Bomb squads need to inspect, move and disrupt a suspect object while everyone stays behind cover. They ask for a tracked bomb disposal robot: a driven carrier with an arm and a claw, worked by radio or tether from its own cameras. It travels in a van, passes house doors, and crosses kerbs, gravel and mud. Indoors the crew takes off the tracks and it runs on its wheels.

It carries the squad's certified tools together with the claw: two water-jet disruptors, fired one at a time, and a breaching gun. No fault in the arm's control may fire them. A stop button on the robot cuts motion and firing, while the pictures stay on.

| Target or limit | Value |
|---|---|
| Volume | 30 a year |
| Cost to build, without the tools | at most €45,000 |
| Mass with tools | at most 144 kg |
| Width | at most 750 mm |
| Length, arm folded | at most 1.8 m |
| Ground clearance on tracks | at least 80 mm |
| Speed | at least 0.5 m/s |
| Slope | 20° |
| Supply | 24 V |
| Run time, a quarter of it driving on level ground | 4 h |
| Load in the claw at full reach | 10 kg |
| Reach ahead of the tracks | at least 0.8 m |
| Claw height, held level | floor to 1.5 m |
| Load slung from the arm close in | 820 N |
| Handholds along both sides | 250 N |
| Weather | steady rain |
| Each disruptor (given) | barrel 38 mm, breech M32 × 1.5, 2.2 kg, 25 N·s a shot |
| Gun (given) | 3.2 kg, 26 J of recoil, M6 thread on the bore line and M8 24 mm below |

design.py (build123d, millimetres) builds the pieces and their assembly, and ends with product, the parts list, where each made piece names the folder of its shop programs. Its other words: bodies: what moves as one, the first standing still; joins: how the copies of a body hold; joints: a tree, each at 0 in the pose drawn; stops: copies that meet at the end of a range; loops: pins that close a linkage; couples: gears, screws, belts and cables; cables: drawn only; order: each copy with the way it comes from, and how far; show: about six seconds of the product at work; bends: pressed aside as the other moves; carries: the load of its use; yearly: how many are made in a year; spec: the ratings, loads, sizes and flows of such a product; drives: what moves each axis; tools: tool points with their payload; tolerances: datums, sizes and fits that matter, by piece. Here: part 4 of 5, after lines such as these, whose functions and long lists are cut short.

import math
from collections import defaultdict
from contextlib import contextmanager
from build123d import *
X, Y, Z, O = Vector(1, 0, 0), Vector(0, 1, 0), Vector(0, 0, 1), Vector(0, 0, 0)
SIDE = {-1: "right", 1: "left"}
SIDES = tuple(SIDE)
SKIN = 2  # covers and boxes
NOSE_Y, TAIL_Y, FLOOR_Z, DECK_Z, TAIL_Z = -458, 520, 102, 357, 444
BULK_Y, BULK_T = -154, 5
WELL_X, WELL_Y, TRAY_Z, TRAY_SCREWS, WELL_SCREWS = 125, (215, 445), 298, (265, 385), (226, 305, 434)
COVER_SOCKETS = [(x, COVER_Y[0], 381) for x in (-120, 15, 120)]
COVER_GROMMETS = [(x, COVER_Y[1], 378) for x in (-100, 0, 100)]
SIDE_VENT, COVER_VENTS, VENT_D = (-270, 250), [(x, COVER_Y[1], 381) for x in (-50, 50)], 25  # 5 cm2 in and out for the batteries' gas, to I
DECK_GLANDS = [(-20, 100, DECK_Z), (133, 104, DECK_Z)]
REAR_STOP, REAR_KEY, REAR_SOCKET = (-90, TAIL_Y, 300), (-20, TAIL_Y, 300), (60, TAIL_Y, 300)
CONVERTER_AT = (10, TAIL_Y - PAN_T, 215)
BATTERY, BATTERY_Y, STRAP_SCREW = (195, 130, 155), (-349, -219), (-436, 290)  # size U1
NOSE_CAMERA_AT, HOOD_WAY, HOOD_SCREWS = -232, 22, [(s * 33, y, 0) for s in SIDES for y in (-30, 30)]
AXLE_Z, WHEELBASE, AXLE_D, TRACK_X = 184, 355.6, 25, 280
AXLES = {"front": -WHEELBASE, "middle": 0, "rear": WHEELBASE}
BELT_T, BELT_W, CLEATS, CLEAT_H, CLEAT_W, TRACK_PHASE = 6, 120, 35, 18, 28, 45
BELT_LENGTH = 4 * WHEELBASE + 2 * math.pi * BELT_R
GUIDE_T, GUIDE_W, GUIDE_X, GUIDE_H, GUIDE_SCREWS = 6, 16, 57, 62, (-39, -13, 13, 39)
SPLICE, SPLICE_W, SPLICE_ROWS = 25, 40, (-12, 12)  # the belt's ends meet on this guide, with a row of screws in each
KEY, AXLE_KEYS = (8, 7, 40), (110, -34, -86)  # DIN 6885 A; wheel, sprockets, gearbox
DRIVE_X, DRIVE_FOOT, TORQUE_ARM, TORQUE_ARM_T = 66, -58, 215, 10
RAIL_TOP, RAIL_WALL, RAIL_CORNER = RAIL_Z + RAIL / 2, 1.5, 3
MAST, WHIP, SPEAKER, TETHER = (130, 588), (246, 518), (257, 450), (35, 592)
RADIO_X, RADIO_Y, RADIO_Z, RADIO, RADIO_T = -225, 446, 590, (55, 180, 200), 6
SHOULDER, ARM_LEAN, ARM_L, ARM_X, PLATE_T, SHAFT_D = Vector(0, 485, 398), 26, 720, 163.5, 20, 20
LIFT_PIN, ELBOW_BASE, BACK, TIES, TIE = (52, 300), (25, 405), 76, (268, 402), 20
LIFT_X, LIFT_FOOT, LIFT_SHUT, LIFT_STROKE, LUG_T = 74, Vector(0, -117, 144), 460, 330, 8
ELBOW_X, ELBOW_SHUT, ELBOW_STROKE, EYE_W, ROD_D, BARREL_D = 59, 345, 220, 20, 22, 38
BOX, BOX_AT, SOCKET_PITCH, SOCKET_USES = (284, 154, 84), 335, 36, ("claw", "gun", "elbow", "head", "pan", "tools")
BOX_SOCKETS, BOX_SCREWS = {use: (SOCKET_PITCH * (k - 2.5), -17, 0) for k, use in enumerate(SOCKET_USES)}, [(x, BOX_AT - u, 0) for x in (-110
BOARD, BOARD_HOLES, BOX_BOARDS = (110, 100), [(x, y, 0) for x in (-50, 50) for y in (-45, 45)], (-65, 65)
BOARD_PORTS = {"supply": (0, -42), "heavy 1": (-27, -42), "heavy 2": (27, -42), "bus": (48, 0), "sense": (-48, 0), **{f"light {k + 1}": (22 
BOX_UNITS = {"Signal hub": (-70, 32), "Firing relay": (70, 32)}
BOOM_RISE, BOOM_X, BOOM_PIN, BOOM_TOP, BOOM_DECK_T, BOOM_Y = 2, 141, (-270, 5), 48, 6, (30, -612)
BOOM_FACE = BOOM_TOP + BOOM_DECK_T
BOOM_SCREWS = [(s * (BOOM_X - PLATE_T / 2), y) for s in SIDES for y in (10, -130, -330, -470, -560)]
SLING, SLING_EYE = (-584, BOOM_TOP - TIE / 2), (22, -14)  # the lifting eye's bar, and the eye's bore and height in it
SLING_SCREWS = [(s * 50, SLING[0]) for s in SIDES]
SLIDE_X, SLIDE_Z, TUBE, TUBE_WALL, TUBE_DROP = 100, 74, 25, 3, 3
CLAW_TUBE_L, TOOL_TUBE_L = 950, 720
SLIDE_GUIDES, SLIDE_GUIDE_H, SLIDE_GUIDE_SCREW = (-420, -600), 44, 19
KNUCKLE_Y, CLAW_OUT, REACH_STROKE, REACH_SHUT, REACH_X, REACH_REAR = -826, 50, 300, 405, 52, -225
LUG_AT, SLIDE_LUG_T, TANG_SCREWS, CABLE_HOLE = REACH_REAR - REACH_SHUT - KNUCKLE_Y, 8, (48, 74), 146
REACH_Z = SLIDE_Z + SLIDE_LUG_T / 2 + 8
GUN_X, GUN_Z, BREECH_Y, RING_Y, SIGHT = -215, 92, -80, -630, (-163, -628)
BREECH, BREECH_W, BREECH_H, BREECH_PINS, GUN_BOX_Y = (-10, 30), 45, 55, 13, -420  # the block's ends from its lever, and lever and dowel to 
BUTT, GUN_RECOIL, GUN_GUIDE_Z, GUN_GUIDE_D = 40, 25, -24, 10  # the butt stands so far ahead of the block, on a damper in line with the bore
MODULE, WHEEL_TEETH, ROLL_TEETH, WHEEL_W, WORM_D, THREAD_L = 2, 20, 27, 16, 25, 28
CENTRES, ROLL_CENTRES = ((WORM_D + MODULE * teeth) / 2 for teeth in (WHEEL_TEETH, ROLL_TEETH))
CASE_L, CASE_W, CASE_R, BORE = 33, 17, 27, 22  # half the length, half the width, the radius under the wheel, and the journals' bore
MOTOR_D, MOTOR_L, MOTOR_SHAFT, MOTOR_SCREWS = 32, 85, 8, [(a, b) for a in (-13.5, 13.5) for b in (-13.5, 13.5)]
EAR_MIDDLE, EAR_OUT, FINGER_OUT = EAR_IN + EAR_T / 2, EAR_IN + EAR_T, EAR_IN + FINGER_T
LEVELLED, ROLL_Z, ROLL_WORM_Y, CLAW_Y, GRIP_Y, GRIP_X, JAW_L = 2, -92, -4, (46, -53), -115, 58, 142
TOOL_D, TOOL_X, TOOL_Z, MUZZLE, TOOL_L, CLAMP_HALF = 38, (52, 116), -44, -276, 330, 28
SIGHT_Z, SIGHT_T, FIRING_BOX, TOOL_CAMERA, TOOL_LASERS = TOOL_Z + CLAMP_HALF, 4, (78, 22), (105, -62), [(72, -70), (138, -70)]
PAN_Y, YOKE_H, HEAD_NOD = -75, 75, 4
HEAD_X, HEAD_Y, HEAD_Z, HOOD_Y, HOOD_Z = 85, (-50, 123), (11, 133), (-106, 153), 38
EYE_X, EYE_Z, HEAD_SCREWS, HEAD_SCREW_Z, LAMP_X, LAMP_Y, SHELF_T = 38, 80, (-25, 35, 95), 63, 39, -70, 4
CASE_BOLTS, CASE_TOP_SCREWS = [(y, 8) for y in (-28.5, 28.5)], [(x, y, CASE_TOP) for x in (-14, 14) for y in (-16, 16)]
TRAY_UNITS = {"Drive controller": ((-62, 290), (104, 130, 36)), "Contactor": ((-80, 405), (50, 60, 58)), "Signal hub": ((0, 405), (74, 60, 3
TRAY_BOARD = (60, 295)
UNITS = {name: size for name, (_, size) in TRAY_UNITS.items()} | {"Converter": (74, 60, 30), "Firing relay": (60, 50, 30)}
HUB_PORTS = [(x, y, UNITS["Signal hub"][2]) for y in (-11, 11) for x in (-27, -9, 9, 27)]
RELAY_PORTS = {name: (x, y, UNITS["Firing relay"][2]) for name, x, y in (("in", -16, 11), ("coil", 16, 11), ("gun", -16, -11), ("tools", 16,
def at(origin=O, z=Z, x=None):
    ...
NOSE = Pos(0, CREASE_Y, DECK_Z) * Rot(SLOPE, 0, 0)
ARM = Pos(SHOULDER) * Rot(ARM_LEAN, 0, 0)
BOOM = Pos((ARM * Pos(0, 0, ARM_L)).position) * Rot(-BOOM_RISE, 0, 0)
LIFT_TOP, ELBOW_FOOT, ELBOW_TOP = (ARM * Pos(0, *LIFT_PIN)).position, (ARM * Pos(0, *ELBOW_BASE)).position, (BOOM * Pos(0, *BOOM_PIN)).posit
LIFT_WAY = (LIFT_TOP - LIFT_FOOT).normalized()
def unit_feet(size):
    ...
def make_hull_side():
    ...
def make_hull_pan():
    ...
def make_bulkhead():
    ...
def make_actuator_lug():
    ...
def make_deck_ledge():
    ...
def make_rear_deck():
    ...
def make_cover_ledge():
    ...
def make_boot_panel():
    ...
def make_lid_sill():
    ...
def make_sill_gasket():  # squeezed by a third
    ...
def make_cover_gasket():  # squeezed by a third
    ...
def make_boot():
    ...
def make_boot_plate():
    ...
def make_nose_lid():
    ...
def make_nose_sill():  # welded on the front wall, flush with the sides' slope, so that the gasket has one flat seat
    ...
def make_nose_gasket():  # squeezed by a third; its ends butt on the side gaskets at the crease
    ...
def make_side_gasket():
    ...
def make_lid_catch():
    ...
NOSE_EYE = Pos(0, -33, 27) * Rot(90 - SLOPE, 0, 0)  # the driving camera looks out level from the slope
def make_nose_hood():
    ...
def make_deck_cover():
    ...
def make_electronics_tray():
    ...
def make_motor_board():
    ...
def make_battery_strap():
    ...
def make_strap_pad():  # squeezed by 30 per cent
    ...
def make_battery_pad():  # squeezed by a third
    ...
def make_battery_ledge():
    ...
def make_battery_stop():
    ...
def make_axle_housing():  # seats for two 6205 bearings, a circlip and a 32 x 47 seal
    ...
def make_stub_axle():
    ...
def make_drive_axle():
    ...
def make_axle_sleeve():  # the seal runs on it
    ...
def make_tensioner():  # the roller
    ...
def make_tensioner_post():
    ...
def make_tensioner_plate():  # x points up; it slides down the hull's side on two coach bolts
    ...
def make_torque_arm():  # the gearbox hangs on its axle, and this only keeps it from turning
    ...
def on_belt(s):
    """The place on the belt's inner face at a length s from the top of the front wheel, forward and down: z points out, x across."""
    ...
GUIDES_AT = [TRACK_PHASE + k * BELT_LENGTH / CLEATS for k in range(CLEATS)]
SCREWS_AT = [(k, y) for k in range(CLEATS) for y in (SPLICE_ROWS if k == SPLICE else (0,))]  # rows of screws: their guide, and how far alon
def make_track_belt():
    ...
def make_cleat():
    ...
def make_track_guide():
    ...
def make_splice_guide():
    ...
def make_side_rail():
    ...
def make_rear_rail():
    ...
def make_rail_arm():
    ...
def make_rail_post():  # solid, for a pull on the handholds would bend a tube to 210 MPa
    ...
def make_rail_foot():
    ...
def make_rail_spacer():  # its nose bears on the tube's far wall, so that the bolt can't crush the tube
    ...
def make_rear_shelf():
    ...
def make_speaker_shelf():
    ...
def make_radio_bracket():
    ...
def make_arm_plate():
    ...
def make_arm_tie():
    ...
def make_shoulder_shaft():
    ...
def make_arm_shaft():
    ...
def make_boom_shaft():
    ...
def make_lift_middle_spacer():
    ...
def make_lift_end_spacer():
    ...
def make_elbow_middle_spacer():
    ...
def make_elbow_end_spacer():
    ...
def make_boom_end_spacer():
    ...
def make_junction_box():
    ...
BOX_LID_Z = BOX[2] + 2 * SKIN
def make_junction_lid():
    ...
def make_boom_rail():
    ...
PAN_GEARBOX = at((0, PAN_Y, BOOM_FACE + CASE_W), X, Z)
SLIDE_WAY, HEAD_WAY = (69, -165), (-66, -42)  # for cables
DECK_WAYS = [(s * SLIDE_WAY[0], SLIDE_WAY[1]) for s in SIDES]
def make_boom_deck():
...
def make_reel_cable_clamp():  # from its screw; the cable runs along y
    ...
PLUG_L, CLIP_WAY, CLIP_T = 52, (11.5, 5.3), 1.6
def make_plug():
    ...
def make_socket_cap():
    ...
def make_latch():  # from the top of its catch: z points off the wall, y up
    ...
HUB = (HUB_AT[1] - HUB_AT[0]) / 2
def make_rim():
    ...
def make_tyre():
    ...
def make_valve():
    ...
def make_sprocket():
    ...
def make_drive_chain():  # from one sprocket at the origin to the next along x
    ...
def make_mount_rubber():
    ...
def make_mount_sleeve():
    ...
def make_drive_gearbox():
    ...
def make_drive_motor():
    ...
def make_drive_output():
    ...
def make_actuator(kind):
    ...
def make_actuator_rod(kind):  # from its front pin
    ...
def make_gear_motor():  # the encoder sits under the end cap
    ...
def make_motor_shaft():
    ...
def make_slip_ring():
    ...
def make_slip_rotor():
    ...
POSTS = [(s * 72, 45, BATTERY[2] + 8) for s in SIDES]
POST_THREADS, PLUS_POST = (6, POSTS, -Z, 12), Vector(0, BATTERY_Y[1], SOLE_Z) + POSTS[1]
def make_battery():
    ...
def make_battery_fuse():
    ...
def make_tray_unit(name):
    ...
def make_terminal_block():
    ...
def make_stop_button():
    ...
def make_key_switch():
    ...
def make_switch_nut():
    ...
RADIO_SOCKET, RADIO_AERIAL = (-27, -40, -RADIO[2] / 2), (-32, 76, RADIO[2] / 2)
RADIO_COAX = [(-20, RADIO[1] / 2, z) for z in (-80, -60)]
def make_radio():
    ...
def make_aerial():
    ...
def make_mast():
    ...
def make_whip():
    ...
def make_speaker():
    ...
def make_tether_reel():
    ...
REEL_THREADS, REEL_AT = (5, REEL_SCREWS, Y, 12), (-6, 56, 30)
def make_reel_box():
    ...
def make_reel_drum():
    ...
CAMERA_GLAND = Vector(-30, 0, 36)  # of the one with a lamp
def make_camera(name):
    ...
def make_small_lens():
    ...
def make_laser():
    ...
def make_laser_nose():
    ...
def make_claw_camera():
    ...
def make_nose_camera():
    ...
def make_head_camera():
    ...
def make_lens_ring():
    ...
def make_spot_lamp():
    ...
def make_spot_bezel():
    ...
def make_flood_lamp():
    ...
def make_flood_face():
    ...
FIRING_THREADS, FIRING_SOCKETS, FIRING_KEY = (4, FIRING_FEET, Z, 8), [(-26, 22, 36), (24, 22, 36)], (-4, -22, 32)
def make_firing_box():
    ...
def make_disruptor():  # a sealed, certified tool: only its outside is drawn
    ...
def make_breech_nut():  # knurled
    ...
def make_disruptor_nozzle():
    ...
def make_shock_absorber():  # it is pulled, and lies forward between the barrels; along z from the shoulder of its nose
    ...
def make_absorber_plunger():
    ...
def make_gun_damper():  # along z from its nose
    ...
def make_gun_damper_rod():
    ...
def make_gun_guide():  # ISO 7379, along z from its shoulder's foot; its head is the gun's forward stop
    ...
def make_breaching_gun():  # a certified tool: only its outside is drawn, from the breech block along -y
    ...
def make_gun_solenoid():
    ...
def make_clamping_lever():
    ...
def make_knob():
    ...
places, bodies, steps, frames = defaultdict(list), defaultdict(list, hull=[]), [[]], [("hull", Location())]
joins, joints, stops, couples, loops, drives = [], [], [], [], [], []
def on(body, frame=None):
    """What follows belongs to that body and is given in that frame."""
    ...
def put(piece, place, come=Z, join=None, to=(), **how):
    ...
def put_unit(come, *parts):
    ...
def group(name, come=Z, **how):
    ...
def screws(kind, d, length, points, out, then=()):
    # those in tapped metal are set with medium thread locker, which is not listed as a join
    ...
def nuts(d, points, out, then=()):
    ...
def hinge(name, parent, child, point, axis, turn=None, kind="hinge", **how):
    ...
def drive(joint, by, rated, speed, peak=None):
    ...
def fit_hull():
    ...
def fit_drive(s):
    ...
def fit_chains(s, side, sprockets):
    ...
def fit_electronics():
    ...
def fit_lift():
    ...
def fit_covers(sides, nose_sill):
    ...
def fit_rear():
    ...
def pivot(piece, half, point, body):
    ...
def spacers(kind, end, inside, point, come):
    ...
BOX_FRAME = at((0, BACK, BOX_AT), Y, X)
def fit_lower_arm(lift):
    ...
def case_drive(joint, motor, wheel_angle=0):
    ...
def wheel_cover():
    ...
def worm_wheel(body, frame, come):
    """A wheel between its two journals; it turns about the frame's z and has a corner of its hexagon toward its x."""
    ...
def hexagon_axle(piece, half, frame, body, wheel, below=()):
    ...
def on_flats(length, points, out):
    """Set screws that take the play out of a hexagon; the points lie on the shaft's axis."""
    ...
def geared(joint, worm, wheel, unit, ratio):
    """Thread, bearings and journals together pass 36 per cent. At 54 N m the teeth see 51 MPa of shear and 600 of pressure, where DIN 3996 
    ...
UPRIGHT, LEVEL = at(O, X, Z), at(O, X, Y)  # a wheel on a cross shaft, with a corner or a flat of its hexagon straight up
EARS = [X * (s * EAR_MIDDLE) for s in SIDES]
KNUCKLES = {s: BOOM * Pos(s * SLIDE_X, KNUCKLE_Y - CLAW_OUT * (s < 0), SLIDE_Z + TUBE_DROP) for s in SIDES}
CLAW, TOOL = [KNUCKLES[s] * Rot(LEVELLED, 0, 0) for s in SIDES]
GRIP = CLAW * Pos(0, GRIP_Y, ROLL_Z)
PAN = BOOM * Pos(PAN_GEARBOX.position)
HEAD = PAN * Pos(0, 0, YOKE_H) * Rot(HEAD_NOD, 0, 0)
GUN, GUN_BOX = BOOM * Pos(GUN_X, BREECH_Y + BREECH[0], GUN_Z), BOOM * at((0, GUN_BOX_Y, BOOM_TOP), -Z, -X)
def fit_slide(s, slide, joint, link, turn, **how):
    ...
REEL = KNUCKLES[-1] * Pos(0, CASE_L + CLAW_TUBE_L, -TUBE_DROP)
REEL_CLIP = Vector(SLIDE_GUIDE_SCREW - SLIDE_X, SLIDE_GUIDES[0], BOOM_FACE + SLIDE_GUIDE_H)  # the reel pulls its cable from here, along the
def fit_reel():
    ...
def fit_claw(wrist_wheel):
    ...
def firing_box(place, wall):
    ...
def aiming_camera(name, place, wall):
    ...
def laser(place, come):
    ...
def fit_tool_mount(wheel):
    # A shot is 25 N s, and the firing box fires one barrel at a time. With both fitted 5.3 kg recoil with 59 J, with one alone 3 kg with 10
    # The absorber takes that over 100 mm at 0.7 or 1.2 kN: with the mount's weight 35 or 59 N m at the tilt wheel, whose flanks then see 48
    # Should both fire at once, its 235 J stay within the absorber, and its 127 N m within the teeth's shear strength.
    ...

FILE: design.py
def fit_head():
    with on("boom", BOOM * PAN_GEARBOX):
        hinge("pan", "boom", "yoke", O, X, (-178, 178))
        with group("pan gearbox", X):
            put("Head gearbox", Location())
            worm, unit = case_drive("pan", "Fast")
            wheel = worm_wheel("yoke", PAN, X * -60)
            wheel_cover()
        screws("Button", 4, 16, [(-CASE_W - BOOM_DECK_T, y, z) for y, z in CASE_BOLTS], -X, [X * -70, Y * 700])
        geared("pan", worm, wheel, unit, WHEEL_TEETH)
    with on("yoke", PAN):
        put("Pan yoke", Location())
        hexagon_axle("Jaw shaft", FINGER_OUT, PAN * Pos(0, 0, YOKE_BASE - FINGER_OUT), "yoke", wheel, [Z * -80, Y * -700])
        on_flats(8, [Z * YOKE_SET_SCREWS[0][2]], -Y)
    axis = PAN * Pos(0, 0, YOKE_H) * UPRIGHT
    with on("head", HEAD), group("head"):
        hinge("tilt", "yoke", "head", O, X, (-49 - HEAD_NOD, 61 - HEAD_NOD))  # looking ahead, the tray clears the boom's deck at one end and the spot lamp the claw's actuator at the other
        put("Head gearbox", Location())
        worm, unit = case_drive("tilt", "Fast", -HEAD_NOD)
        wheel = worm_wheel("yoke", axis, X * -60)
        wheel_cover()
        geared("tilt", worm, wheel, unit, -WHEEL_TEETH)
        put("Camera shelf", Location())
        screws("Button", 3, 8, [Vector(p) + Z * SHELF_T for p in CASE_TOP_SCREWS], Z)
        with group("head tray", -Z):
            put("Head tray", Location())
            put("Head face", Location(), -Y)
            screws("Button", 3, 8, [Vector(p) - Y * FACE_T for p in FACE_SCREWS], -Y)
            nuts(3, [Vector(p) + Y * SKIN for p in FACE_SCREWS], Y)
            put("Gland", at(HEAD_GLAND, -Z), Z * -12)
            put("Gland nut", Pos(Vector(HEAD_GLAND) + Z * SKIN), Z * 12)
            put("Terminal block", Pos(*TERMINALS_AT, HEAD_Z[0] + SKIN))
            screws("Button", 4, 8, [(TERMINALS_AT[0], TERMINALS_AT[1] + y, HEAD_Z[0]) for _, y, _ in unit_feet(TERMINALS)], -Z)
        for s in SIDES:
            joins.append([*put_unit([Y * 28, Z * 200], ("Head camera", Pos(s * EYE_X, 0, SHELF_Z)), ("Lens ring", at((s * EYE_X, -46, EYE_Z), -Y))), "press"])
            screws("Button", 4, 8, [(s * EYE_X + x, y, SHELF_Z + 3) for x, y, _ in HEAD_CAMERA_SCREWS], Z)
        with group("hood"):
            hood = put("Head hood", Location())
            put("Lid grommet", [Pos(s * LAMP_X, LAMP_WAY_Y, HEAD_Z[1]) for s in SIDES], Z * 10, "snap", hood)
            put_unit(Z, ("Spot lamp", Pos(-LAMP_X, LAMP_Y, HEAD_Z[1])), ("Spot bezel", at((-LAMP_X, LAMP_Y - 30, HEAD_Z[1] + 33), -Y)))
            put_unit(Z, ("Flood lamp", Pos(LAMP_X, LAMP_Y, HEAD_Z[1])), ("Flood face", at((LAMP_X, LAMP_Y - 40, HEAD_Z[1] + 35), -Y)))
            screws("Button", 4, 6, [(s * LAMP_X, LAMP_Y + y, HEAD_Z[1] - SKIN) for s in SIDES for _, y, _ in LAMP_SCREWS], -Z)
        for s in SIDES:
            screws("Button", 4, 8, [(s * HEAD_X, y, HEAD_SCREW_Z) for y in HEAD_SCREWS], X * s)
    hexagon_axle("Tilt shaft", EAR_OUT, axis, "yoke", wheel)
    with on("yoke", PAN):
        on_flats(8, [ear + Z * YOKE_H for ear in EARS], -Y)


def fit_gun():
    # the damper turns a shot's 26 J into heat over 25 mm at 1.2 kN; its spring then slides the gun slowly back to the guide's head
    nose, rear = at(Y * (GUN_RECOIL - BUTT), Y, X), BREECH[1] - BREECH[0]
    with group("gun"):
        breech = put("Breech block", Pos(GUN_X, BREECH_Y, BOOM_FACE))
        with on("boom", GUN):
            damper, _ = put_unit(Y * 100, ("Gun damper", nose), ("Gun damper rod", nose, "gun"))
            put("Panel nut", at(Y * rear, Y, X), Y * 40)
            with on("gun"):
                gun, _ = put_unit(Y * -20, ("Breaching gun", Location()), ("Gun solenoid", at((-16, -64, -58), -X)))
                guide = put("Gun guide", at((0, -BUTT, GUN_GUIDE_Z), Y), Y * 100)
            hinge("gun recoil", "boom", "gun", O, Y, (0, GUN_RECOIL), "slide", holds_by="load")
            stops.extend({"joint": "gun recoil", "at": end, "between": pair} for end, pair in ((0, [guide, breech]), (GUN_RECOIL, [gun, damper])))
        put("Barrel ring", Pos(GUN_X, RING_Y, BOOM_FACE), -Y)
    screws("Button", 5, 16, [(GUN_X + s * 14, RING_Y, BOOM_TOP) for s in SIDES], -Z)
    put("Clamping lever", at((GUN_X - BREECH_PINS, BREECH_Y, BOOM_TOP), -Z, Vector(-1, 0.3, 0)), Z * -24)
    with on("boom", BOOM * Pos(*SIGHT, BOOM_FACE)):
        with group("gun sights"):
            put("Sight bracket", Location())
            aiming_camera("Aiming camera", Pos(0, -45, SIGHT_H), 3)
            laser(Pos(0, -36, SIGHT_H - 29), -Y)
            screws("Button", 4, 10, [(0, -9, SIGHT_H - 20)], Y)
        screws("Button", 5, 10, [(s * 11, 6, 3) for s in SIDES], Z)


def fit_boom(elbow):
    with on("boom", BOOM):
        hinge("elbow", "lower arm", "boom", O, X, (-25, 51))  # the whole stroke of the elbow actuators
        drive("elbow", elbow[0], 470, 8)  # both actuators push, 3 kN each on a lever of 79 mm at least and 137 as drawn; the right one is named for the pair
        with group("boom frame"):
            deck = put("Boom deck", Pos(0, 0, BOOM_TOP))
            put("Deck grommet", [Pos(x, y, BOOM_FACE) for x, y in DECK_WAYS], Z * 12, "snap", deck)
            for s in SIDES:
                rail_copy = put("Boom rail", Pos(s * (BOOM_X - PLATE_T / 2), 0, 0), -Z)
                put("Pivot bush", at((s * BOOM_X, 0, 0), X * -s), X * s, "press", rail_copy)
            put("Lifting eye", Pos(0, *SLING), -Z)
            screws("Button", 6, 16, [(x, y, BOOM_FACE) for x, y in BOOM_SCREWS + SLING_SCREWS], Z)
            for s in SIDES:
                screws("Button", 8, 35, [(s * BOOM_X, *SLING)], X * s)
            put("Slide guide", [Pos(s * SLIDE_X, y, BOOM_FACE) for s in SIDES for y in SLIDE_GUIDES])
            put("Reel cable clamp", Pos(REEL_CLIP))
            screws("Cap", 5, 55, [REEL_CLIP + Z * CLIP_T], Z)
            heads = [Vector(s * SLIDE_X + e * SLIDE_GUIDE_SCREW, y, REEL_CLIP.Z) for s in SIDES for e in SIDES for y in SLIDE_GUIDES]
            screws("Cap", 5, 50, [p for p in heads if p != REEL_CLIP], Z)
            put("Gland", Pos(*HEAD_WAY, BOOM_FACE), Z * 12)
            put("Dowel", Pos(GUN_X + BREECH_PINS, BREECH_Y, BOOM_TOP), Z * 20, "press", deck)
            firing_box(GUN_BOX, BOOM_DECK_T)
        pivot("Arm shaft", ARM_X, (0, 0), "lower arm")
        spacers("Elbow", "Boom", BOOM_X - PLATE_T, BOOM_PIN, [Y * -30, Z * -300])
        pivot("Boom shaft", BOOM_X, BOOM_PIN, "boom")
        wheel = fit_slide(-1, "claw slide", "wrist", "claw", (-90, 35), after={"claw slide": 120})  # down, the block meets the tube; right up, the claw must be out past the gun's muzzle
        fit_reel()
        fit_claw(wheel)
        wheel = fit_slide(1, "tool slide", "tool tilt", "tool mount", (-45, 45))
        with on("tool slide", KNUCKLES[1]):
            put("Tube bush", at((0, CASE_L + TOOL_TUBE_L, -TUBE_DROP), Y, X), Y * 20, "press", "Tool tube-1")
        fit_tool_mount(wheel)
        fit_head()
        fit_gun()


def fit_wheels(s):
    side, tyres = SIDE[s], {}
    for name, y in AXLES.items():
        with on(f"{side} {name} wheel", at((s * TRACK_X, y, AXLE_Z), X * s, Z)):
            tyres[name] = put_unit(Z, ("Tyre", Location()), ("Rim", Location()), ("Valve", Pos(-45, 0, 20.5)))[0]
            put("Hub washer", Pos(0, 0, HUB), Z * 6)
            put("Hub screw", Pos(0, 0, HUB + HUB_WASHER_T), Z * 22)
    track = Pos(s * TRACK_X, 0, AXLE_Z)
    for k, length in enumerate(GUIDES_AT):
        with on("hull", track * on_belt(length)):
            put("Splice guide" if k == SPLICE else "Track guide", Location(), Z * (GUIDE_H + 4))
    belt = put("Track belt", track, None, in_place="wound")
    for k, y in SCREWS_AT:
        with on("hull", track * on_belt(GUIDES_AT[k])):
            put("Track screw", [Pos(x, y, 0) for x in GUIDE_SCREWS], Z * 14)
    for length in GUIDES_AT:
        with on("hull", track * on_belt(length + BELT_LENGTH / CLEATS / 2)):
            put("Cleat", Pos(0, 0, BELT_T), Z * 20, "glue", belt)  # cold vulcanised
    couples.append({"follows": f"{side} front wheel", "drive": f"{side} rear wheel", "between": [tyres["front"], tyres["rear"]], "belt": belt})


def fit_robot():
    rim = fit_hull()
    sprockets = [fit_drive(s) for s in SIDES]
    fit_electronics()
    lift = fit_lift()
    for s, (side, set_) in zip(SIDES, sprockets):
        fit_chains(s, side, set_)
    fit_covers(*rim)
    fit_boom(fit_lower_arm(lift))
    fit_rear()
    for s in SIDES:
        fit_wheels(s)


fit_robot()


# ---------------------------------------------------------------- cables

# Supply and stop circuit
#   24 V battery rail: two 12 V 35 Ah batteries in series, with an 80 A fuse on the plus post. It feeds the contactor and the fuse block's first bus.
#   First bus: 10 A to the charging socket; 10 A to the key switch, which turns on the converter and, through the stop button's first contact, the contactor's coil.
#   24 V motor rail, behind the 100 A contactor: the drive controller, and by the second bus 20 A to each motor board. Key or stop cuts it, and the brakes close.
#   12 V rail, 10 A converter: the tray's signal hub, and the stop button's second contact. It stays on at a stop, for video and radio, and goes off with the key.
#   12 V firing rail, behind that second contact: a two-core cable up the arm to the firing relay, and from its two 5 A fuses to the tools' and the gun's socket. Key or stop cuts it.
# Signal hubs: each port has fused 12 V, the RS-485 bus, and two video or audio pairs that the hub switches through to radio and tether
#   Hub on the tray: converter, radio 3 A, tether modem 1 A, loudspeaker 2 A, nose camera 1 A, drive controller, tray board, and 5 A to the hub in the junction box.
#   Hub in the junction box: both boards, and 2 A each to the claw's, gun's, head's and tools' sockets, for their cameras and lasers and the firing boxes' commands.
#   Mast and whip aerial hang on the radio by coaxial leads.
# Drivers
#   Drive controller, 2 x 60 A, commanded over the bus: both drive motors (24 A, 48 A peak) and their brakes, a four-core cable each.
#   A motor board has two relay channels (7 A) with a shunt amplifier and a potentiometer input each, four H-bridges (2.2 A) with an SSI encoder input each, and jumpers for its bus address.
#   Board on the tray: heavy, the lift actuators (7 A), by the cover's plugs and the deck glands; its light channels are spare.
#   Right board in the junction box: heavy, right elbow actuator (7 A) and claw reach (3 A); light, wrist, roll, grip and the firing relay's coil.
#   Left board in the junction box: heavy, left elbow actuator and tool reach; light, tool tilt, pan, tilt and lamps.
#   Every actuator's potentiometer goes by its actuator's cable and socket to its board's sense plug; they keep each pair in step.
#   Potentiometers and encoders keep the joints in their ranges, the claw off the gun, and the panned head off the tubes and the reel.
#   They also keep the elbow 25 degrees short of stretched, for the lifting eye's load, unless the crew frees the rest.
# Firing: the disruptors hang on one firing box and the gun's solenoid on another, each dead until its key is turned and it is armed by code. No motor board can fire them.
#   A box fires from the firing rail alone, and disarms when that drops; the hub's 12 V only passes through it to camera and lasers.
#   The gun's branch also passes the relay's contact, which the right board holds closed only while it reads the claw clear of the muzzle: a dead board locks the gun.
# Junction box sockets from the right, each keyed differently: claw (18 ways), gun (6), both elbow actuators (8), head with tilt and lamps (14), pan (6), tools (15).
#   The claw's cores go by the spring reel and through the slide's tube; grip motor, its encoder and the claw camera lie beyond the slip ring.
#   Cores that run together share one jacket, and are drawn as one cable without lugs or ties

cables = []
JACKET, LOOM, RED = "black rubber", "#8793a0 plastic", "red plastic"
SHOULDER_LOOP = (160, 170)  # behind the lower arm and along it: the slack that its cables give up as it is lowered


def cable(d, finish, *runs):
    """A run is a body, a frame and points in it; a point is followed by the cable's direction where that is given."""
    stations = [(body, (frame * Pos(p[:3])).position, (frame * Pos(p[3])).position - frame.position if len(p) > 3 else None) for body, frame, *points in runs for p in points]
    ways = [way or (p - stations[k - 1][1]).normalized() + (stations[k + 1][1] - p).normalized() for k, (_, p, way) in enumerate(stations)]
    cables.append({"d": d, "finish": finish, "through": [[body, [round(v, 2) for v in p], [round(v, 3) for v in way.normalized()]] for (body, p, _), way in zip(stations, ways)]})


def hull(*points):
    return "hull", Location(), *points


def port(name, board_frame, way, body="hull"):
    return body, board_frame, (*BOARD_PORTS[name], 1.6, Z * way)


def hub(k, way, body="hull"):
    place = Pos(*TRAY_UNITS["Signal hub"][0], TRAY_Z + SKIN) if body == "hull" else ARM * BOX_FRAME * Pos(*BOX_UNITS["Signal hub"], SKIN)
    return body, place, (*HUB_PORTS[k], Z * way)


def relay(name, way):
    return "lower arm", ARM * BOX_FRAME * Pos(*BOX_UNITS["Firing relay"], SKIN), (*RELAY_PORTS[name], Z * way)


def wire_hull():
    tray, post = Pos(*TRAY_BOARD, TRAY_Z + 8), PLUS_POST.Z
    front, rear = (y + POSTS[0][1] for y in BATTERY_Y)
    cable(8, RED, hull((72, front, post, Z - X * 2), (0, -240, 284), (-72, rear, post, Y * 2 - Z)))
    cable(8, RED, hull((62, rear - 30, post + 20, Y - X), (45, -160, 300, Y), (40, 0, 315, Y), (40, 190, 335), (66, 300, 360), (82, 350, 368), (82, 385, 334, -Z)))
    cable(8, JACKET, hull((-72, front, post, Z + Y * 2), (-50, -230, 290), (-44, BULK_Y, 300, Y), (-40, 0, 315, Y), (-50, 227, 332, Y)))
    cable(8, RED, hull((82, 425, 334, Z), (40, 425, 388), (-45, 423, 390), (-80, 423, 358, -Z)))
    cable(8, RED, hull((-80, 387, 358, Z), (-56, 367, 390), (-32, 347, 336, -Z)))
    for s, x in zip(SIDES, (-92, -28)):
        cable(9, JACKET, hull((x, 227, 332, -Y), (s * DRIVE_X - 8, 165, 316), (s * DRIVE_X, 120, AXLE_Z + 83, -Z)))
    cable(4, RED, hull((60, 437, 314, Y), (42, 453, 311, -X), (2, 455, 306, -X), (REAR_KEY[0] + 5, TAIL_Y - 48, 304, Y)))
    cable(6, JACKET, hull((REAR_SOCKET[0], TAIL_Y - 12, 300, -Y), (76, 437, 314, -Y)))
    x, y, z = Vector(CONVERTER_AT) - Y * UNITS["Converter"][2]
    cable(4, JACKET, hull((REAR_KEY[0], TAIL_Y - 48, 296, -Y), (-20, 452, 270, -Z), (-4, 456, 208), (x, y, z - 18, Y)))
    cable(6, JACKET, hull((x, y, z + 18, -Y), (20, 464, 264, Z), (26, 460, 326), (27, 438, 348, -Y)), hub(7, -1))
    cable(4, JACKET, hull((REAR_KEY[0] - 5, TAIL_Y - 48, 300, -Y), (-45, 452, 300, -X), (-65, 452, 300, -X), (REAR_STOP[0] + 5, TAIL_Y - 48, 300, Y)))
    cable(4, JACKET, hull((REAR_STOP[0] - 4, TAIL_Y - 48, 304, -Y), (-88, 435, 318, -Y)))
    cable(4, JACKET, hull((x - 4, y, z + 18, -Y), (-22, 460, 236, -X), (-76, 450, 268), (REAR_STOP[0] + 1, TAIL_Y - 48, 294, Y)))
    cable(8, JACKET, hull((-88, 347, 336, Z), (-50, 342, 376), (24, 378, 376), (62, 393, 334, -Z)))
    cable(7, JACKET, hull((102, 393, 334, Z), (100, 352, 380), (72, 290, 372)), port("supply", tray, -1))
    cable(4, JACKET, hub(2, 1), hull((30, 366, 352), (95, 312, 342)), port("bus", tray, -1))
    cable(4, JACKET, hub(0, 1), hull((-42, 372, 358), (-58, 347, 336, -Z)))
    for s, (x, y, z), (a, b, _) in zip(SIDES, COVER_SOCKETS[::2], DECK_GLANDS):
        cable(7, JACKET, port(f"heavy {1 + (s > 0)}", tray, 1), hull(*([(5, 253, 352), (-85, 250, 380)] if s < 0 else [(100, 250, 360)]), (x, y + 12, z, -Y)))
        cable(3, JACKET, port("sense", tray, 1), hull(*([(-4, 274, 356), (-92, 246, 392)] if s < 0 else [(30, 270, 350), (100, 238, 380)]), (x, y + 12, z + 6, -Y)))
        loop = [(-124, 85, 384), (-108, 38, 388), (-74, 24, 392), (-36, 42, 402), (-22, 76, 416)] if s < 0 else [(126, 116, 410), (152, 110, 450), (186, 92, 428), (166, 76, 420), (140, 90, 418)]
        cable(7, LOOM, hull((x, y - PLUG_L, z, -Y), *loop, (a, b, DECK_Z + 25, -Z), (a, b, DECK_Z - 10, -Z), *([(-24, 60, 310)] if s < 0 else [(104, 104, 314), (40, 64, 304)])),
              (f"{SIDE[s]} lift barrel", at(LIFT_FOOT + X * (s * LIFT_X), LIFT_WAY, X * -s), (46, 0, 159, -Z)))
    eye = NOSE * Pos(0, NOSE_CAMERA_AT, 0)
    cable(3, JACKET, hub(1, 1), hull((0, 366, 354), (44, 312, 340), (112, 250, 338), (108, 190, 335), (106, 0, 318, -Y), (104, BULK_Y, 300, -Y), (84, -250, 292), (34, -330, 278)),
          ("hull", eye, (0, 23, -4, Z), (0, 20.5, 10, Z - Y * 0.5), (0, 10, 19, Z * 0.35 - Y)), ("hull", eye * NOSE_EYE, (0, 4, -26, Z)))


def wire_rear():
    radio = Vector(RADIO_X, RADIO_Y, RADIO_Z)

    def outlet(k, dx, dz=0):
        x, y, z = Vector(COVER_GROMMETS[k]) + (dx, 0, dz)
        return (x, y - 12, z, Y), (x, y + 14, z, Y), (x, 504 + dz / 2, 410, Z)

    cable(6, LOOM, hub(4, 1), hull((-40, 428, 362), (-76, 438, 376), *outlet(0, 0), (-112, 516, 456), (-170, 534, 474), (-226, 496, 440), (-250, 440, 402), (*(radio + RADIO_SOCKET - Z * PLUG_L), Z)))
    cable(4, JACKET, hub(6, 1), hull((26, 430, 360), (76, 440, 372), *outlet(2, -3), (92, 520, 462), (TETHER[0] + 40, TETHER[1] - 8, 462, Y - X * 2)))
    cable(4, JACKET, hub(3, 1), hull((44, 412, 354), (92, 434, 364), *outlet(2, 3), (126, 516, 474), (190, 520, 488), (SPEAKER[0] - 12, SPEAKER[1] + 46, RAIL_TOP + 47, X - Y)))
    ends = [(90, 552, 450), (MAST[0], MAST[1] - 22, 462, Y)], [(90, 546, 448), (190, 536, 450), (WHIP[0] - 15, WHIP[1], 450, X)]
    for k, (p, end) in enumerate(zip(RADIO_COAX, ends)):
        cable(5, JACKET, hull((*(radio + p + Y * 10), Y), (-218 + 8 * k, 574, 490 + 10 * k), (-150, 556 - 6 * k, 444, X), (0, 554 - 6 * k, 445, X), *end))
    bow, rise = SHOULDER_LOOP
    for s, x in zip(SIDES, BOX_BOARDS):
        cable(7, JACKET, hull((102, 411 + 6 * s, 334, Z), (66, 404 + 5 * s, 376, -X), (24 + 3 * s, 414 + 4 * s, 378), *outlet(1, 3.6 * s), (3.6 * s, 517, 480)),
              ("lower arm", ARM, (3.6 * s, bow, rise)), ("lower arm", ARM * BOX_FRAME, (3.6 * s, 92, 36, -Y), (3.6 * s, 70, 36, -Y), (s * 34, 50, 44)), port("supply", box_board(x), -1, "lower arm"))
    cable(5, JACKET, hub(5, 1), hull((-5, 426, 362), *outlet(1, 0, -5.2), (0, 522, 480)),
          ("lower arm", ARM, (0, bow + 7, rise)), ("lower arm", ARM * BOX_FRAME, (0, 92, 41.2, -Y), (0, 70, 41.2, -Y), (-20, 48, 54)), hub(7, -1, "lower arm"))
    cable(4, JACKET, hull((REAR_STOP[0] - 5, TAIL_Y - 48, 297, -Y), (-84, 450, 312), (-40, 450, 322, X), (-14, 440, 346), (-10, 430, 372), *outlet(1, 0, 5.4), (0, 511, 480)),
          ("lower arm", ARM, (0, bow - 7, rise)), ("lower arm", ARM * BOX_FRAME, (0, 92, 30.6, -Y), (0, 68, 30.6, -Y), (30, 46, 48)), relay("in", -1))


def box_board(x):
    return ARM * BOX_FRAME * at((x, 0, BOX_LID_Z - 8), -Z, X)


def from_plug(use, dx=0, dz=0):
    x, y, _ = BOX_SOCKETS[use]
    return x + dx, BACK - PLUG_L, BOX_AT - y + dz, -Y


def to_boom(use, x, dx, dz):
    """From a plug of the junction box, up inside an arm plate, and round the elbow's shaft to the underside of the boom."""
    return "lower arm", ARM, from_plug(use, dx, dz), (BOX_SOCKETS[use][0] * 0.4 + x * 0.6 + dx, -12 - dz, 364), (x + dx, -12 - dz, 430), (x + dx, 16 - dz, 620)


def out_of_tube(dx, up):
    return (dx, CABLE_HOLE + 19, -TUBE_DROP - up * 5, -Y), (dx, CABLE_HOLE, up * (TUBE / 2 - 1) - TUBE_DROP, Z * up - Y * 0.3)


def wire_arm():
    inside = lambda *points: ("lower arm", ARM * BOX_FRAME, *points)
    socket_tail = lambda use, dx=0, dy=0: inside((BOX_SOCKETS[use][0] + dx, BOX_SOCKETS[use][1] + dy, 12, -Z))
    channels = ({"heavy 1": "elbow", "heavy 2": "claw", "light 1": "claw", "light 2": "claw", "light 3": "claw"},  # of each board, and their sockets
                {"heavy 1": "elbow", "heavy 2": "tools", "light 1": "tools", "light 2": "pan", "light 3": "head", "light 4": "head"})
    for x, sockets, k in zip(BOX_BOARDS, channels, (5, 6)):
        board_frame = box_board(x)
        for name, end in sockets.items():
            cable(4, JACKET, (*port(name, board_frame, 1, "lower arm"), (*BOARD_PORTS[name], 18, Z)), *[inside((BOX_SOCKETS[end][0], -8, 40))] * ("heavy" in name), socket_tail(end))
        for name in ("heavy 1", "heavy 2"):
            cable(3, JACKET, (*port("sense", board_frame, 1, "lower arm"), (*BOARD_PORTS["sense"], 18, Z)), socket_tail(sockets[name], -5))
        cable(4, JACKET, hub(k, 1, "lower arm"), inside((x + 28, 16, 50)), port("bus", board_frame, -1, "lower arm"))
    for k, end in enumerate(("claw", "gun", "head", "tools")):
        cable(4, JACKET, hub(k, 1, "lower arm"), inside(((BOX_UNITS["Signal hub"][0] + HUB_PORTS[k][0] + BOX_SOCKETS[end][0]) / 2, 0, 48 + 2 * k)), socket_tail(end, 5))
    cable(3, JACKET, (*port("light 4", box_board(BOX_BOARDS[0]), 1, "lower arm"), (*BOARD_PORTS["light 4"], 18, Z)), inside((-14, -28, 46), (66, 32, 52)), relay("coil", -1))
    for end in ("gun", "tools"):
        cable(3, JACKET, relay(end, 1), inside(((BOX_UNITS["Firing relay"][0] + RELAY_PORTS[end][0] + BOX_SOCKETS[end][0]) / 2, 4, 44)), socket_tail(end, 0, 5))
    for s in SIDES:
        barrel = at(ELBOW_FOOT + X * (s * ELBOW_X), ELBOW_TOP - ELBOW_FOOT, X)
        cable(6, LOOM, ("lower arm", ARM, from_plug("elbow", 3 * s), (s * 8 - 12, -6, 326), (s * 14 - 4, -22, 270), (s * 30, -62, 262), (s * 50, -74, 330)), (f"{SIDE[s]} elbow barrel", barrel, (0, -28, 70, Y)))
    (wx, wy), right, left = SLIDE_WAY, *(BOOM * Pos(s * SLIDE_X + REACH_X, REACH_REAR, REACH_Z) for s in SIDES)
    rise = lambda s, dx: ("boom", BOOM, (s * 104 + dx, -52, -6), (s * (wx + 6) + dx, wy + 34, 14), (s * wx + dx, wy, BOOM_TOP, Z - Y * 0.3))
    cable(4, JACKET, to_boom("claw", -112, 3, 3), rise(-1, 5), ("boom", right, (-4, 34, 4), (17, -15, 10, -Y)))
    drum, clip = Vector(REEL_AT) + X * 8, REEL_CLIP + (-CLIP_WAY[0], 0, CLIP_WAY[1])
    cable(6, JACKET, to_boom("claw", -112, -3, 3), ("boom", BOOM, (-108, -52, -6), (-108, -150, 32), (-106, -300, 38, -Y), (-100, -430, 36), (-76, -486, 56, Z), (-80, -466, 98), (*clip, Y)),
          ("claw slide", REEL, (*(drum + Z * 37), Y), (*(drum + (Y + Z).normalized() * 37), Y - Z), (*(drum + Y * 37), -Z)))
    cable(4, JACKET, to_boom("tools", 112, 3, -3), ("boom", BOOM, (116, -70, -12), (150, -130, -4), (180, -190, 50)), ("boom", left, (38, -15, 0, -Y)))
    feed, fire = (Vector(p) + Y * PLUG_L for p in FIRING_SOCKETS)
    loop = "tool slide", KNUCKLES[1], (2, 152, 34), (14, 188, 46), (43, 194, 41)  # it lets the cable pass over the clamp cheek when the mount tilts
    for d, dx, *end in ((6, 2.5, loop, ("tool mount", TOOL, (60, 173, 35), (*(feed + (*FIRING_BOX, SIGHT_Z + SIGHT_T)), -Y))), (4, -3.5, ("tool slide", KNUCKLES[1], (0, CASE_L + MOTOR_L, CENTRES, -Y)))):
        tail = KNUCKLES[1] * Pos(dx, CASE_L + TOOL_TUBE_L, -TUBE_DROP)
        cable(d, JACKET, to_boom("tools", 112, dx, 3), rise(1, -dx), ("boom", BOOM, (wx - dx, wy + 2, 78), (wx - dx, wy + 44, 100)), ("tool slide", tail, (-28 - 2 * dx, 40, 22), (-12, 66 + dx, 10), (0, 22, 0, -Y), (0, -30, 0, -Y)),
              ("tool slide", KNUCKLES[1], *out_of_tube(dx, 1)), *end)
    cable(4, JACKET, to_boom("gun", -112, -3, -3), ("boom", BOOM, (-114, -60, -10), (-98, -170, 22), (-92, -262, 34), (-40, -296, 30), (14, -308, 18)), ("boom", GUN_BOX, (*feed, -Y)))
    cable(4, JACKET, ("boom", GUN_BOX, (*fire, Y)), ("boom", BOOM, (-52, -320, 2), (-130, -322, -14), (-210, -250, -10), (-284, -200, -4)), ("gun", GUN, (-102, -78, -70), (-76, -64, -58, X)))
    cable(4, JACKET, to_boom("gun", -112, 3, -3), ("boom", BOOM, (-112, -80, -8), (-136, -150, -6), (-150, -220, 30), (-152, -540, 38), (-160, -590, 70)), ("boom", BOOM * Pos(*SIGHT, BOOM_FACE), (0, -24, SIGHT_H + 22, -Y)))
    cable(3, JACKET, ("boom", BOOM * Pos(*SIGHT, BOOM_FACE), (22, -40, SIGHT_H + 10, X), (34, -38, SIGHT_H - 4), (26, -36, SIGHT_H - 19), (8, -36, SIGHT_H - 20, -X)))
    cable(4, JACKET, to_boom("pan", 112, -3, -3), ("boom", BOOM, (100, -52, -10), (wx, wy + 16, 8), (wx, wy - 5.5, BOOM_FACE, Z - Y * 0.15), (CENTRES + 15, -184, BOOM_FACE + CASE_W, -X)))
    # between its two glands the head's cable makes a loose turn round the yoke, which half a turn of pan winds up or lets out
    coil = [Vector(0, 56).rotate(Axis.Z, -60 * k) for k in range(5)]
    cable(6, JACKET, ("lower arm", ARM, from_plug("head"), (14, -4, 362), (4, -10, 400), (0, -6, 470), (-30, 8, 620)),
          ("boom", BOOM, (-56, -36, 0), (*HEAD_WAY, BOOM_TOP - 4, Z), (*HEAD_WAY, BOOM_FACE + 25, Z), (-50, -28, 100), *[(x, PAN_Y + y, 98) for x, y, _ in coil]),
          ("head", HEAD, (*(Vector(HEAD_GLAND) - Z * 25), Z), (*HEAD_GLAND, Z), (TERMINALS_AT[0], TERMINALS_AT[1] - TERMINALS[1] / 2, 33, Y)))

def wire_claw():
    """The leads to the claw loop past the wrist's axis, where turning neither stretches nor pinches them."""
    tube = lambda dx: ("claw slide", REEL, (dx, 5, 0, -Y), (dx, -30, 0, -Y))
    cable(4, LOOM, tube(0), ("claw slide", KNUCKLES[-1], *out_of_tube(0, 1), (0, CASE_L + MOTOR_L + 12, 26), (0, CASE_L + MOTOR_L, CENTRES, -Y)))
    for dx, *end in ((2.5, (-42, 24, -32), (-38, 62, -60), (-14, 86, -86), (0, CLAW_Y[0] + 11, ROLL_Z, -Y)), (-2.5, (-60, 14, -24), (-88, 36, -40), (-100, ROLL_WORM_Y + 15, ROLL_WORM_Z, -Y))):
        cable(4, LOOM, tube(dx), ("claw slide", KNUCKLES[-1], *out_of_tube(dx, -1), (dx - 10, 126, -32 - dx), (dx - 26, 96, -12), (dx - 32, 44, 6), (2 * dx - 46, 0, 0, -Y - Z - X * 0.2)), ("claw", CLAW, *end))
    sleeve = CLAW * at(Z * ROLL_Z, Y, Z)
    cable(2, JACKET, ("gripper", sleeve, (0, 0, CLAW_Y[0] - 36, -Z), (0, 0, GRIP_Y + CASE_L + MOTOR_L, -Z)))
    cable(1.2, JACKET, ("gripper", sleeve, (12, 0, CLAW_Y[0] - 36, -Z), (15.75, 0, 1, -Z), (15.75, 0, -26, -Z), (17.5, 0, -42, -Z), (17.5, 0, -55, -Z), (23, 0, GRIP_Y + CASE_L + 22, X), (38, 0, -64)),
          ("gripper", GRIP, (0, 32, CASE_W + 26, -Y)))  # flat, beside the motor


def wire_tools():
    box, top = Vector(*FIRING_BOX, SIGHT_Z + SIGHT_T), SIGHT_Z + SIGHT_T
    plug = box + FIRING_SOCKETS[1] + Y * PLUG_L
    for x, dx in zip(TOOL_X, (-2, 2)):  # the firing leads hang in a loop that follows the recoil
        cable(3, JACKET, ("tool mount", TOOL, (*(plug + X * dx), Y), ((plug.X + x) / 2 + 12, plug.Y + 34, plug.Z - 14)), ("barrels", TOOL, (x + 2, MUZZLE + TOOL_L + 13, TOOL_Z + 13, -Z), (x, MUZZLE + TOOL_L, TOOL_Z, -Y)))
    cable(7, JACKET, ("tool mount", TOOL, (box.X - 24, box.Y - 22, top + 40, -Y), (50, -36, top + 46, -Y), (*(CAMERA_GLAND + (*TOOL_CAMERA, top)), X)))
    for (x, y), start in zip(TOOL_LASERS, (box.X - 6, box.X + 36)):
        cable(3, JACKET, ("tool mount", TOOL, (start, box.Y - 22, top + 14, -Y), (x, y + 24, top + 14, -Y)))


def wire_head():
    x, y, _ = SHELF_WAY
    cable(4, JACKET, ("head", HEAD, (TERMINALS_AT[0] + TERMINALS[0] / 2, 88, 26, X), (-15, 106, CENTRES, X)))
    for s in SIDES:
        up = lambda dx, dy: ((x + dx, y + dy, HEAD_Z[0] + SKIN + TERMINALS[2], Z), (x + dx, y + dy, SHELF_Z, Z))
        cable(3, JACKET, ("head", HEAD, *up(3 * s, -2), (0 if s > 0 else -46, 76, 76), (s * EYE_X, 50, EYE_Z, -Y)))
        cable(3, JACKET, ("head", HEAD, *up(3 * s, 3), (20 * s - 24, 74, 104), (s * LAMP_X, 12, 118), (s * LAMP_X, LAMP_WAY_Y, HEAD_Z[1], Z), (s * LAMP_X, LAMP_Y + 36 - 6 * s, HEAD_Z[1] + 26, -Y)))


wire_hull()
wire_rear()
wire_arm()
wire_claw()
wire_tools()
wire_head()


def copies(piece, shape):
    return [place * shape for place in places[piece]]


if __name__ == "__main__":
    assembly = Compound(children=[
        *copies("Hull pan", make_hull_pan()),  # Hull pan
        *copies("Hull side", make_hull_side()),  # Hull side
        *copies("Nose sill", make_nose_sill()),  # Nose sill
        *copies("Bulkhead", make_bulkhead()),  # Bulkhead
        *copies("Actuator lug", make_actuator_lug()),  # Actuator lug
        *copies("Deck ledge", make_deck_ledge()),  # Deck ledge
        *copies("Battery ledge", make_battery_ledge()),  # Battery ledge
        *copies("Battery stop", make_battery_stop()),  # Battery stop
        *copies("Battery pad", make_battery_pad()),  # Battery pad
        *copies("Stop button", make_stop_button()),  # Stop button
        *copies("Switch nut", make_switch_nut()),  # Switch nut
        *copies("Key switch", make_key_switch()),  # Key switch
        *copies("Socket", make_socket()),  # Socket
        *copies("Panel nut", jam_nut(20, 25)),  # Panel nut
        *copies("Socket cap", make_socket_cap()),  # Socket cap
        *copies("Vent", make_vent()),  # Vent
        *copies("Vent nut", jam_nut(VENT_D, 30)),  # Vent nut
        *copies("Screw plug", make_screw_plug()),  # Screw plug
        *copies("Stub axle", make_stub_axle()),  # Stub axle
        *copies("Bearing 6205 inner ring", make_inner_ring(6205)),  # Bearing 6205 inner ring
        *copies("Bearing 6205 outer ring", make_outer_ring(6205)),  # Bearing 6205 outer ring
        *copies("Axle housing", make_axle_housing()),  # Axle housing
        *copies("Bore circlip", make_bore_circlip()),  # Bore circlip
        *copies("Axle sleeve", make_axle_sleeve()),  # Axle sleeve
        *copies("Shaft seal", make_shaft_seal()),  # Shaft seal
        *copies("Axle key", make_key(*KEY)),  # Axle key
        *copies("Sprocket", make_sprocket()),  # Sprocket
        *copies("Drive axle", make_drive_axle()),  # Drive axle
        *copies("Tensioner", make_tensioner()),  # Tensioner
        *copies("Tensioner post", make_tensioner_post()),  # Tensioner post
        *copies("Tensioner plate", make_tensioner_plate()),  # Tensioner plate
        *copies("Coach bolt", make_coach_bolt()),  # Coach bolt
        *copies("Torque arm", make_torque_arm()),  # Torque arm
        *copies("Mount rubber", make_mount_rubber()),  # Mount rubber
        *copies("Mount sleeve", make_mount_sleeve()),  # Mount sleeve
        *copies("Drive gearbox", make_drive_gearbox()),  # Drive gearbox
        *copies("Drive motor", make_drive_motor()),  # Drive motor
        *copies("Drive output", make_drive_output()),  # Drive output
        *copies("Rear deck", make_rear_deck()),  # Rear deck
        *copies("Cover ledge", make_cover_ledge()),  # Cover ledge
        *copies("Electronics tray", make_electronics_tray()),  # Electronics tray
        *copies("Standoff", make_standoff()),  # Standoff
        *copies("Motor board", make_motor_board()),  # Motor board
        *copies("Drive controller", make_tray_unit("Drive controller")),  # Drive controller
        *copies("Contactor", make_tray_unit("Contactor")),  # Contactor
        *copies("Converter", make_tray_unit("Converter")),  # Converter
        *copies("Signal hub", make_tray_unit("Signal hub")),  # Signal hub
        *copies("Fuse block", make_tray_unit("Fuse block")),  # Fuse block
        *copies("Battery", make_battery()),  # Battery
        *copies("Battery strap", make_battery_strap()),  # Battery strap
        *copies("Strap pad", make_strap_pad()),  # Strap pad
        *copies("Battery fuse", make_battery_fuse()),  # Battery fuse
        *copies("Lift actuator", make_actuator("Lift")),  # Lift actuator
        *copies("Lift rod", make_actuator_rod("Lift")),  # Lift rod
        *copies("Shoulder screw", make_shoulder_screw()),  # Shoulder screw
        *copies("Drive chain", make_drive_chain()),  # Drive chain
        *copies("Boot panel", make_boot_panel()),  # Boot panel
        *copies("Lid sill", make_lid_sill()),  # Lid sill
        *copies("Boot", make_boot()),  # Boot
        *copies("Boot spacer", make_boot_spacer()),  # Boot spacer
        *copies("Boot plate", make_boot_plate()),  # Boot plate
        *copies("Gland", make_gland()),  # Gland
        *copies("Gland nut", jam_nut(16, 19)),  # Gland nut
        *copies("Sill gasket", make_sill_gasket()),  # Sill gasket
        *copies("Cover gasket", make_cover_gasket()),  # Cover gasket
        *copies("Deck cover", make_deck_cover()),  # Deck cover
        *copies("Flanged socket", make_flanged_socket()),  # Flanged socket
        *copies("Grommet", make_grommet("Grommet")),  # Grommet
        *copies("Plug", make_plug()),  # Plug
        *copies("Radio bracket", make_radio_bracket()),  # Radio bracket
        *copies("Rear rail", make_rear_rail()),  # Rear rail
        *copies("Side rail", make_side_rail()),  # Side rail
        *copies("Rail arm", make_rail_arm()),  # Rail arm
        *copies("Rail post", make_rail_post()),  # Rail post
        *copies("Rail foot", make_rail_foot()),  # Rail foot
        *copies("Rear shelf", make_rear_shelf()),  # Rear shelf
        *copies("Speaker shelf", make_speaker_shelf()),  # Speaker shelf
        *copies("Rail spacer", make_rail_spacer()),  # Rail spacer
        *copies("Tube plug", make_tube_plug()),  # Tube plug
        *copies("Nose gasket", make_nose_gasket()),  # Nose gasket
        *copies("Side gasket", make_side_gasket()),  # Side gasket
        *copies("Nose lid", make_nose_lid()),  # Nose lid
        *copies("Lid catch", make_lid_catch()),  # Lid catch
        *copies("Lid grommet", make_slim_grommet("Lid grommet")),  # Lid grommet
        *copies("Nose hood", make_nose_hood()),  # Nose hood
        *copies("Nose camera", make_nose_camera()),  # Nose camera
        *copies("Latch", make_latch()),  # Latch
        *copies("Arm plate", make_arm_plate()),  # Arm plate
        *copies("Pivot bush", make_pivot_bush()),  # Pivot bush
        *copies("Shoulder shaft", make_shoulder_shaft()),  # Shoulder shaft
        *copies("Lift middle spacer", make_lift_middle_spacer()),  # Lift middle spacer
        *copies("Lift end spacer", make_lift_end_spacer()),  # Lift end spacer
        *copies("Arm shaft", make_arm_shaft()),  # Arm shaft
        *copies("Elbow actuator", make_actuator("Elbow")),  # Elbow actuator
        *copies("Elbow rod", make_actuator_rod("Elbow")),  # Elbow rod
        *copies("Elbow middle spacer", make_elbow_middle_spacer()),  # Elbow middle spacer
        *copies("Elbow end spacer", make_elbow_end_spacer()),  # Elbow end spacer
        *copies("Arm tie", make_arm_tie()),  # Arm tie
        *copies("Junction box", make_junction_box()),  # Junction box
        *copies("Firing relay", make_tray_unit("Firing relay")),  # Firing relay
        *copies("Clinch nut", make_clinch_nut()),  # Clinch nut
        *copies("Junction lid", make_junction_lid()),  # Junction lid
        *copies("Boom deck", make_boom_deck()),  # Boom deck
        *copies("Deck grommet", make_grommet("Deck grommet")),  # Deck grommet
        *copies("Boom rail", make_boom_rail()),  # Boom rail
        *copies("Lifting eye", make_lifting_eye()),  # Lifting eye
        *copies("Slide guide", make_slide_guide()),  # Slide guide
        *copies("Reel cable clamp", make_reel_cable_clamp()),  # Reel cable clamp
        *copies("Dowel", make_dowel()),  # Dowel
        *copies("Boom end spacer", make_boom_end_spacer()),  # Boom end spacer
        *copies("Boom shaft", make_boom_shaft()),  # Boom shaft
        *copies("Claw tube", make_claw_tube()),  # Claw tube
        *copies("Slide lug", make_slide_lug()),  # Slide lug
        *copies("Tube grommet", make_slim_grommet("Tube grommet")),  # Tube grommet
        *copies("Actuator post", make_actuator_post()),  # Actuator post
        *copies("Reach actuator", make_actuator("Reach")),  # Reach actuator
        *copies("Reach rod", make_actuator_rod("Reach")),  # Reach rod
        *copies("Knuckle", make_knuckle()),  # Knuckle
        *copies("Worm", make_worm()),  # Worm
        *copies("Roll worm", make_roll_worm()),  # Roll worm
        *copies("Worm shim", make_worm_shim()),  # Worm shim
        *copies("Bearing 7903 inner ring", make_inner_ring(7903)),  # Bearing 7903 inner ring
        *copies("Bearing 7903 outer ring", make_outer_ring(7903)),  # Bearing 7903 outer ring
        *copies("Slow gearmotor", make_gear_motor()),  # Slow gearmotor
        *copies("Slow motor shaft", make_motor_shaft()),  # Slow motor shaft
        *copies("Worm wheel", make_worm_wheel()),  # Worm wheel
        *copies("Journal", make_journal()),  # Journal
        *copies("Wheel cover", make_wheel_cover()),  # Wheel cover
        *copies("Reel plate", make_reel_plate()),  # Reel plate
        *copies("Reel box", make_reel_box()),  # Reel box
        *copies("Reel drum", make_reel_drum()),  # Reel drum
        *copies("Claw block", make_claw_block()),  # Claw block
        *copies("Bearing 6808 inner ring", make_inner_ring(6808)),  # Bearing 6808 inner ring
        *copies("Bearing 6808 outer ring", make_outer_ring(6808)),  # Bearing 6808 outer ring
        *copies("Roll wheel", make_roll_wheel()),  # Roll wheel
        *copies("Bearing 6809 inner ring", make_inner_ring(6809)),  # Bearing 6809 inner ring
        *copies("Bearing 6809 outer ring", make_outer_ring(6809)),  # Bearing 6809 outer ring
        *copies("Claw plate", make_claw_plate()),  # Claw plate
        *copies("Grip body", make_grip_body()),  # Grip body
        *copies("Finger", make_finger()),  # Finger
        *copies("Jaw", make_jaw()),  # Jaw
        *copies("Jaw spacer", make_jaw_spacer()),  # Jaw spacer
        *copies("Jaw shaft", make_jaw_shaft()),  # Jaw shaft
        *copies("Claw camera", make_claw_camera()),  # Claw camera
        *copies("Claw camera lens", make_small_lens()),  # Claw camera lens
        *copies("Roll sleeve", make_roll_sleeve()),  # Roll sleeve
        *copies("Roll spacer", make_roll_spacer()),  # Roll spacer
        *copies("Roll key", make_key(*ROLL_KEY)),  # Roll key
        *copies("Shaft circlip", make_shaft_circlip()),  # Shaft circlip
        *copies("Slip ring", make_slip_ring()),  # Slip ring
        *copies("Slip ring rotor", make_slip_rotor()),  # Slip ring rotor
        *copies("Fast gearmotor", make_gear_motor()),  # Fast gearmotor
        *copies("Fast motor shaft", make_motor_shaft()),  # Fast motor shaft
        *copies("Tilt shaft", make_tilt_shaft()),  # Tilt shaft
        *copies("Tool tube", make_tool_tube()),  # Tool tube
        *copies("Tube bush", make_tube_bush()),  # Tube bush
        *copies("Tool cheek", make_tool_cheek()),  # Tool cheek
        *copies("Clamp cheek", make_clamp_cheek()),  # Clamp cheek
        *copies("Barrel clamp", make_barrel_clamp()),  # Barrel clamp
        *copies("Recoil yoke", make_recoil_yoke()),  # Recoil yoke
        *copies("Shock absorber", make_shock_absorber()),  # Shock absorber
        *copies("Absorber plunger", make_absorber_plunger()),  # Absorber plunger
        *copies("Cheek spacer", make_cheek_spacer()),  # Cheek spacer
        *copies("Sight plate", make_sight_plate()),  # Sight plate
        *copies("Firing box", make_firing_box()),  # Firing box
        *copies("Tool camera", make_camera("Tool camera")),  # Tool camera
        *copies("Tool camera lens", make_small_lens()),  # Tool camera lens
        *copies("Aiming camera", make_camera("Aiming camera")),  # Aiming camera
        *copies("Aiming camera lens", make_small_lens()),  # Aiming camera lens
        *copies("Laser sight", make_laser()),  # Laser sight
        *copies("Laser nose", make_laser_nose()),  # Laser nose
        *copies("Disruptor", make_disruptor()),  # Disruptor
        *copies("Disruptor nozzle", make_disruptor_nozzle()),  # Disruptor nozzle
        *copies("Breech nut", make_breech_nut()),  # Breech nut
        *copies("Knob", make_knob()),  # Knob
        *copies("Head gearbox", make_head_gearbox()),  # Head gearbox
        *copies("Pan yoke", make_pan_yoke()),  # Pan yoke
        *copies("Camera shelf", make_camera_shelf()),  # Camera shelf
        *copies("Head tray", make_head_tray()),  # Head tray
        *copies("Head face", make_head_face()),  # Head face
        *copies("Terminal block", make_terminal_block()),  # Terminal block
        *copies("Head camera", make_head_camera()),  # Head camera
        *copies("Lens ring", make_lens_ring()),  # Lens ring
        *copies("Head hood", make_head_hood()),  # Head hood
        *copies("Spot lamp", make_spot_lamp()),  # Spot lamp
        *copies("Spot bezel", make_spot_bezel()),  # Spot bezel
        *copies("Flood lamp", make_flood_lamp()),  # Flood lamp
        *copies("Flood face", make_flood_face()),  # Flood face
        *copies("Breaching gun", make_breaching_gun()),  # Breaching gun
        *copies("Gun solenoid", make_gun_solenoid()),  # Gun solenoid
        *copies("Gun damper", make_gun_damper()),  # Gun damper
        *copies("Gun damper rod", make_gun_damper_rod()),  # Gun damper rod
        *copies("Gun guide", make_gun_guide()),  # Gun guide
        *copies("Barrel ring", make_barrel_ring()),  # Barrel ring
        *copies("Sight bracket", make_sight_bracket()),  # Sight bracket
        *copies("Breech block", make_breech_block()),  # Breech block
        *copies("Clamping lever", make_clamping_lever()),  # Clamping lever
        *copies("Speaker", make_speaker()),  # Speaker
        *copies("Tether reel", make_tether_reel()),  # Tether reel
        *copies("Mast aerial", make_mast()),  # Mast aerial
        *copies("Whip aerial", make_whip()),  # Whip aerial
        *copies("Radio", make_radio()),  # Radio
        *copies("Radio aerial", make_aerial()),  # Radio aerial
        *copies("Tyre", make_tyre()),  # Tyre
        *copies("Rim", make_rim()),  # Rim
        *copies("Valve", make_valve()),  # Valve
        *copies("Hub washer", make_hub_washer()),  # Hub washer
        *copies("Hub screw", make_button_screw(8, 20)),  # Hub screw
        *copies("Track guide", make_track_guide()),  # Track guide
        *copies("Splice guide", make_splice_guide()),  # Splice guide
        *copies("Track screw", make_track_screw()),  # Track screw
        *copies("Track belt", make_track_belt()),  # Track belt
        *copies("Cleat", make_cleat()),  # Cleat
        *copies("Button screw M5x16", make_button_screw(5, 16)),  # Button screw M5x16
        *copies("Cap screw M8x16", make_cap_screw(8, 16)),  # Cap screw M8x16
        *copies("Lock nut M8", make_lock_nut(8)),  # Lock nut M8
        *copies("Cap screw M8x25", make_cap_screw(8, 25)),  # Cap screw M8x25
        *copies("Set screw M6x6", make_set_screw(6, 6)),  # Set screw M6x6
        *copies("Button screw M8x25", make_button_screw(8, 25)),  # Button screw M8x25
        *copies("Button screw M3x6", make_button_screw(3, 6)),  # Button screw M3x6
        *copies("Button screw M4x8", make_button_screw(4, 8)),  # Button screw M4x8
        *copies("Button screw M5x10", make_button_screw(5, 10)),  # Button screw M5x10
        *copies("Button screw M6x16", make_button_screw(6, 16)),  # Button screw M6x16
        *copies("Lock nut M6", make_lock_nut(6)),  # Lock nut M6
        *copies("Button screw M6x12", make_button_screw(6, 12)),  # Button screw M6x12
        *copies("Lock nut M10", make_lock_nut(10)),  # Lock nut M10
        *copies("Button screw M4x10", make_button_screw(4, 10)),  # Button screw M4x10
        *copies("Cap screw M6x55", make_cap_screw(6, 55)),  # Cap screw M6x55
        *copies("Button screw M3x12", make_button_screw(3, 12)),  # Button screw M3x12
        *copies("Lock nut M3", make_lock_nut(3)),  # Lock nut M3
        *copies("Washer M8", make_washer(8)),  # Washer M8
        *copies("Button screw M8x16", make_button_screw(8, 16)),  # Button screw M8x16
        *copies("Button screw M8x35", make_button_screw(8, 35)),  # Button screw M8x35
        *copies("Button screw M5x12", make_button_screw(5, 12)),  # Button screw M5x12
        *copies("Cap screw M5x50", make_cap_screw(5, 50)),  # Cap screw M5x50
        *copies("Cap screw M8x60", make_cap_screw(8, 60)),  # Cap screw M8x60
        *copies("Button screw M3x8", make_button_screw(3, 8)),  # Button screw M3x8
        *copies("Cap screw M5x30", make_cap_screw(5, 30)),  # Cap screw M5x30
        *copies("Button screw M5x55", make_button_screw(5, 55)),  # Button screw M5x55
        *copies("Lock nut M5", make_lock_nut(5)),  # Lock nut M5
        *copies("Washer M6", make_washer(6)),  # Washer M6
        *copies("Cap screw M4x16", make_cap_screw(4, 16)),  # Cap screw M4x16
        *copies("Button screw M4x16", make_button_screw(4, 16)),  # Button screw M4x16
        *copies("Button screw M4x6", make_button_screw(4, 6)),  # Button screw M4x6
        *copies("Button screw M5x8", make_button_screw(5, 8)),  # Button screw M5x8
        *copies("Sunk screw M8x25", make_sunk_screw(8, 25)),  # Sunk screw M8x25
        *copies("Sunk screw M5x20", make_sunk_screw(5, 20)),  # Sunk screw M5x20
        *copies("Button screw M8x45", make_button_screw(8, 45)),  # Button screw M8x45
        *copies("Button screw M4x12", make_button_screw(4, 12)),  # Button screw M4x12
        *copies("Cap screw M5x35", make_cap_screw(5, 35)),  # Cap screw M5x35
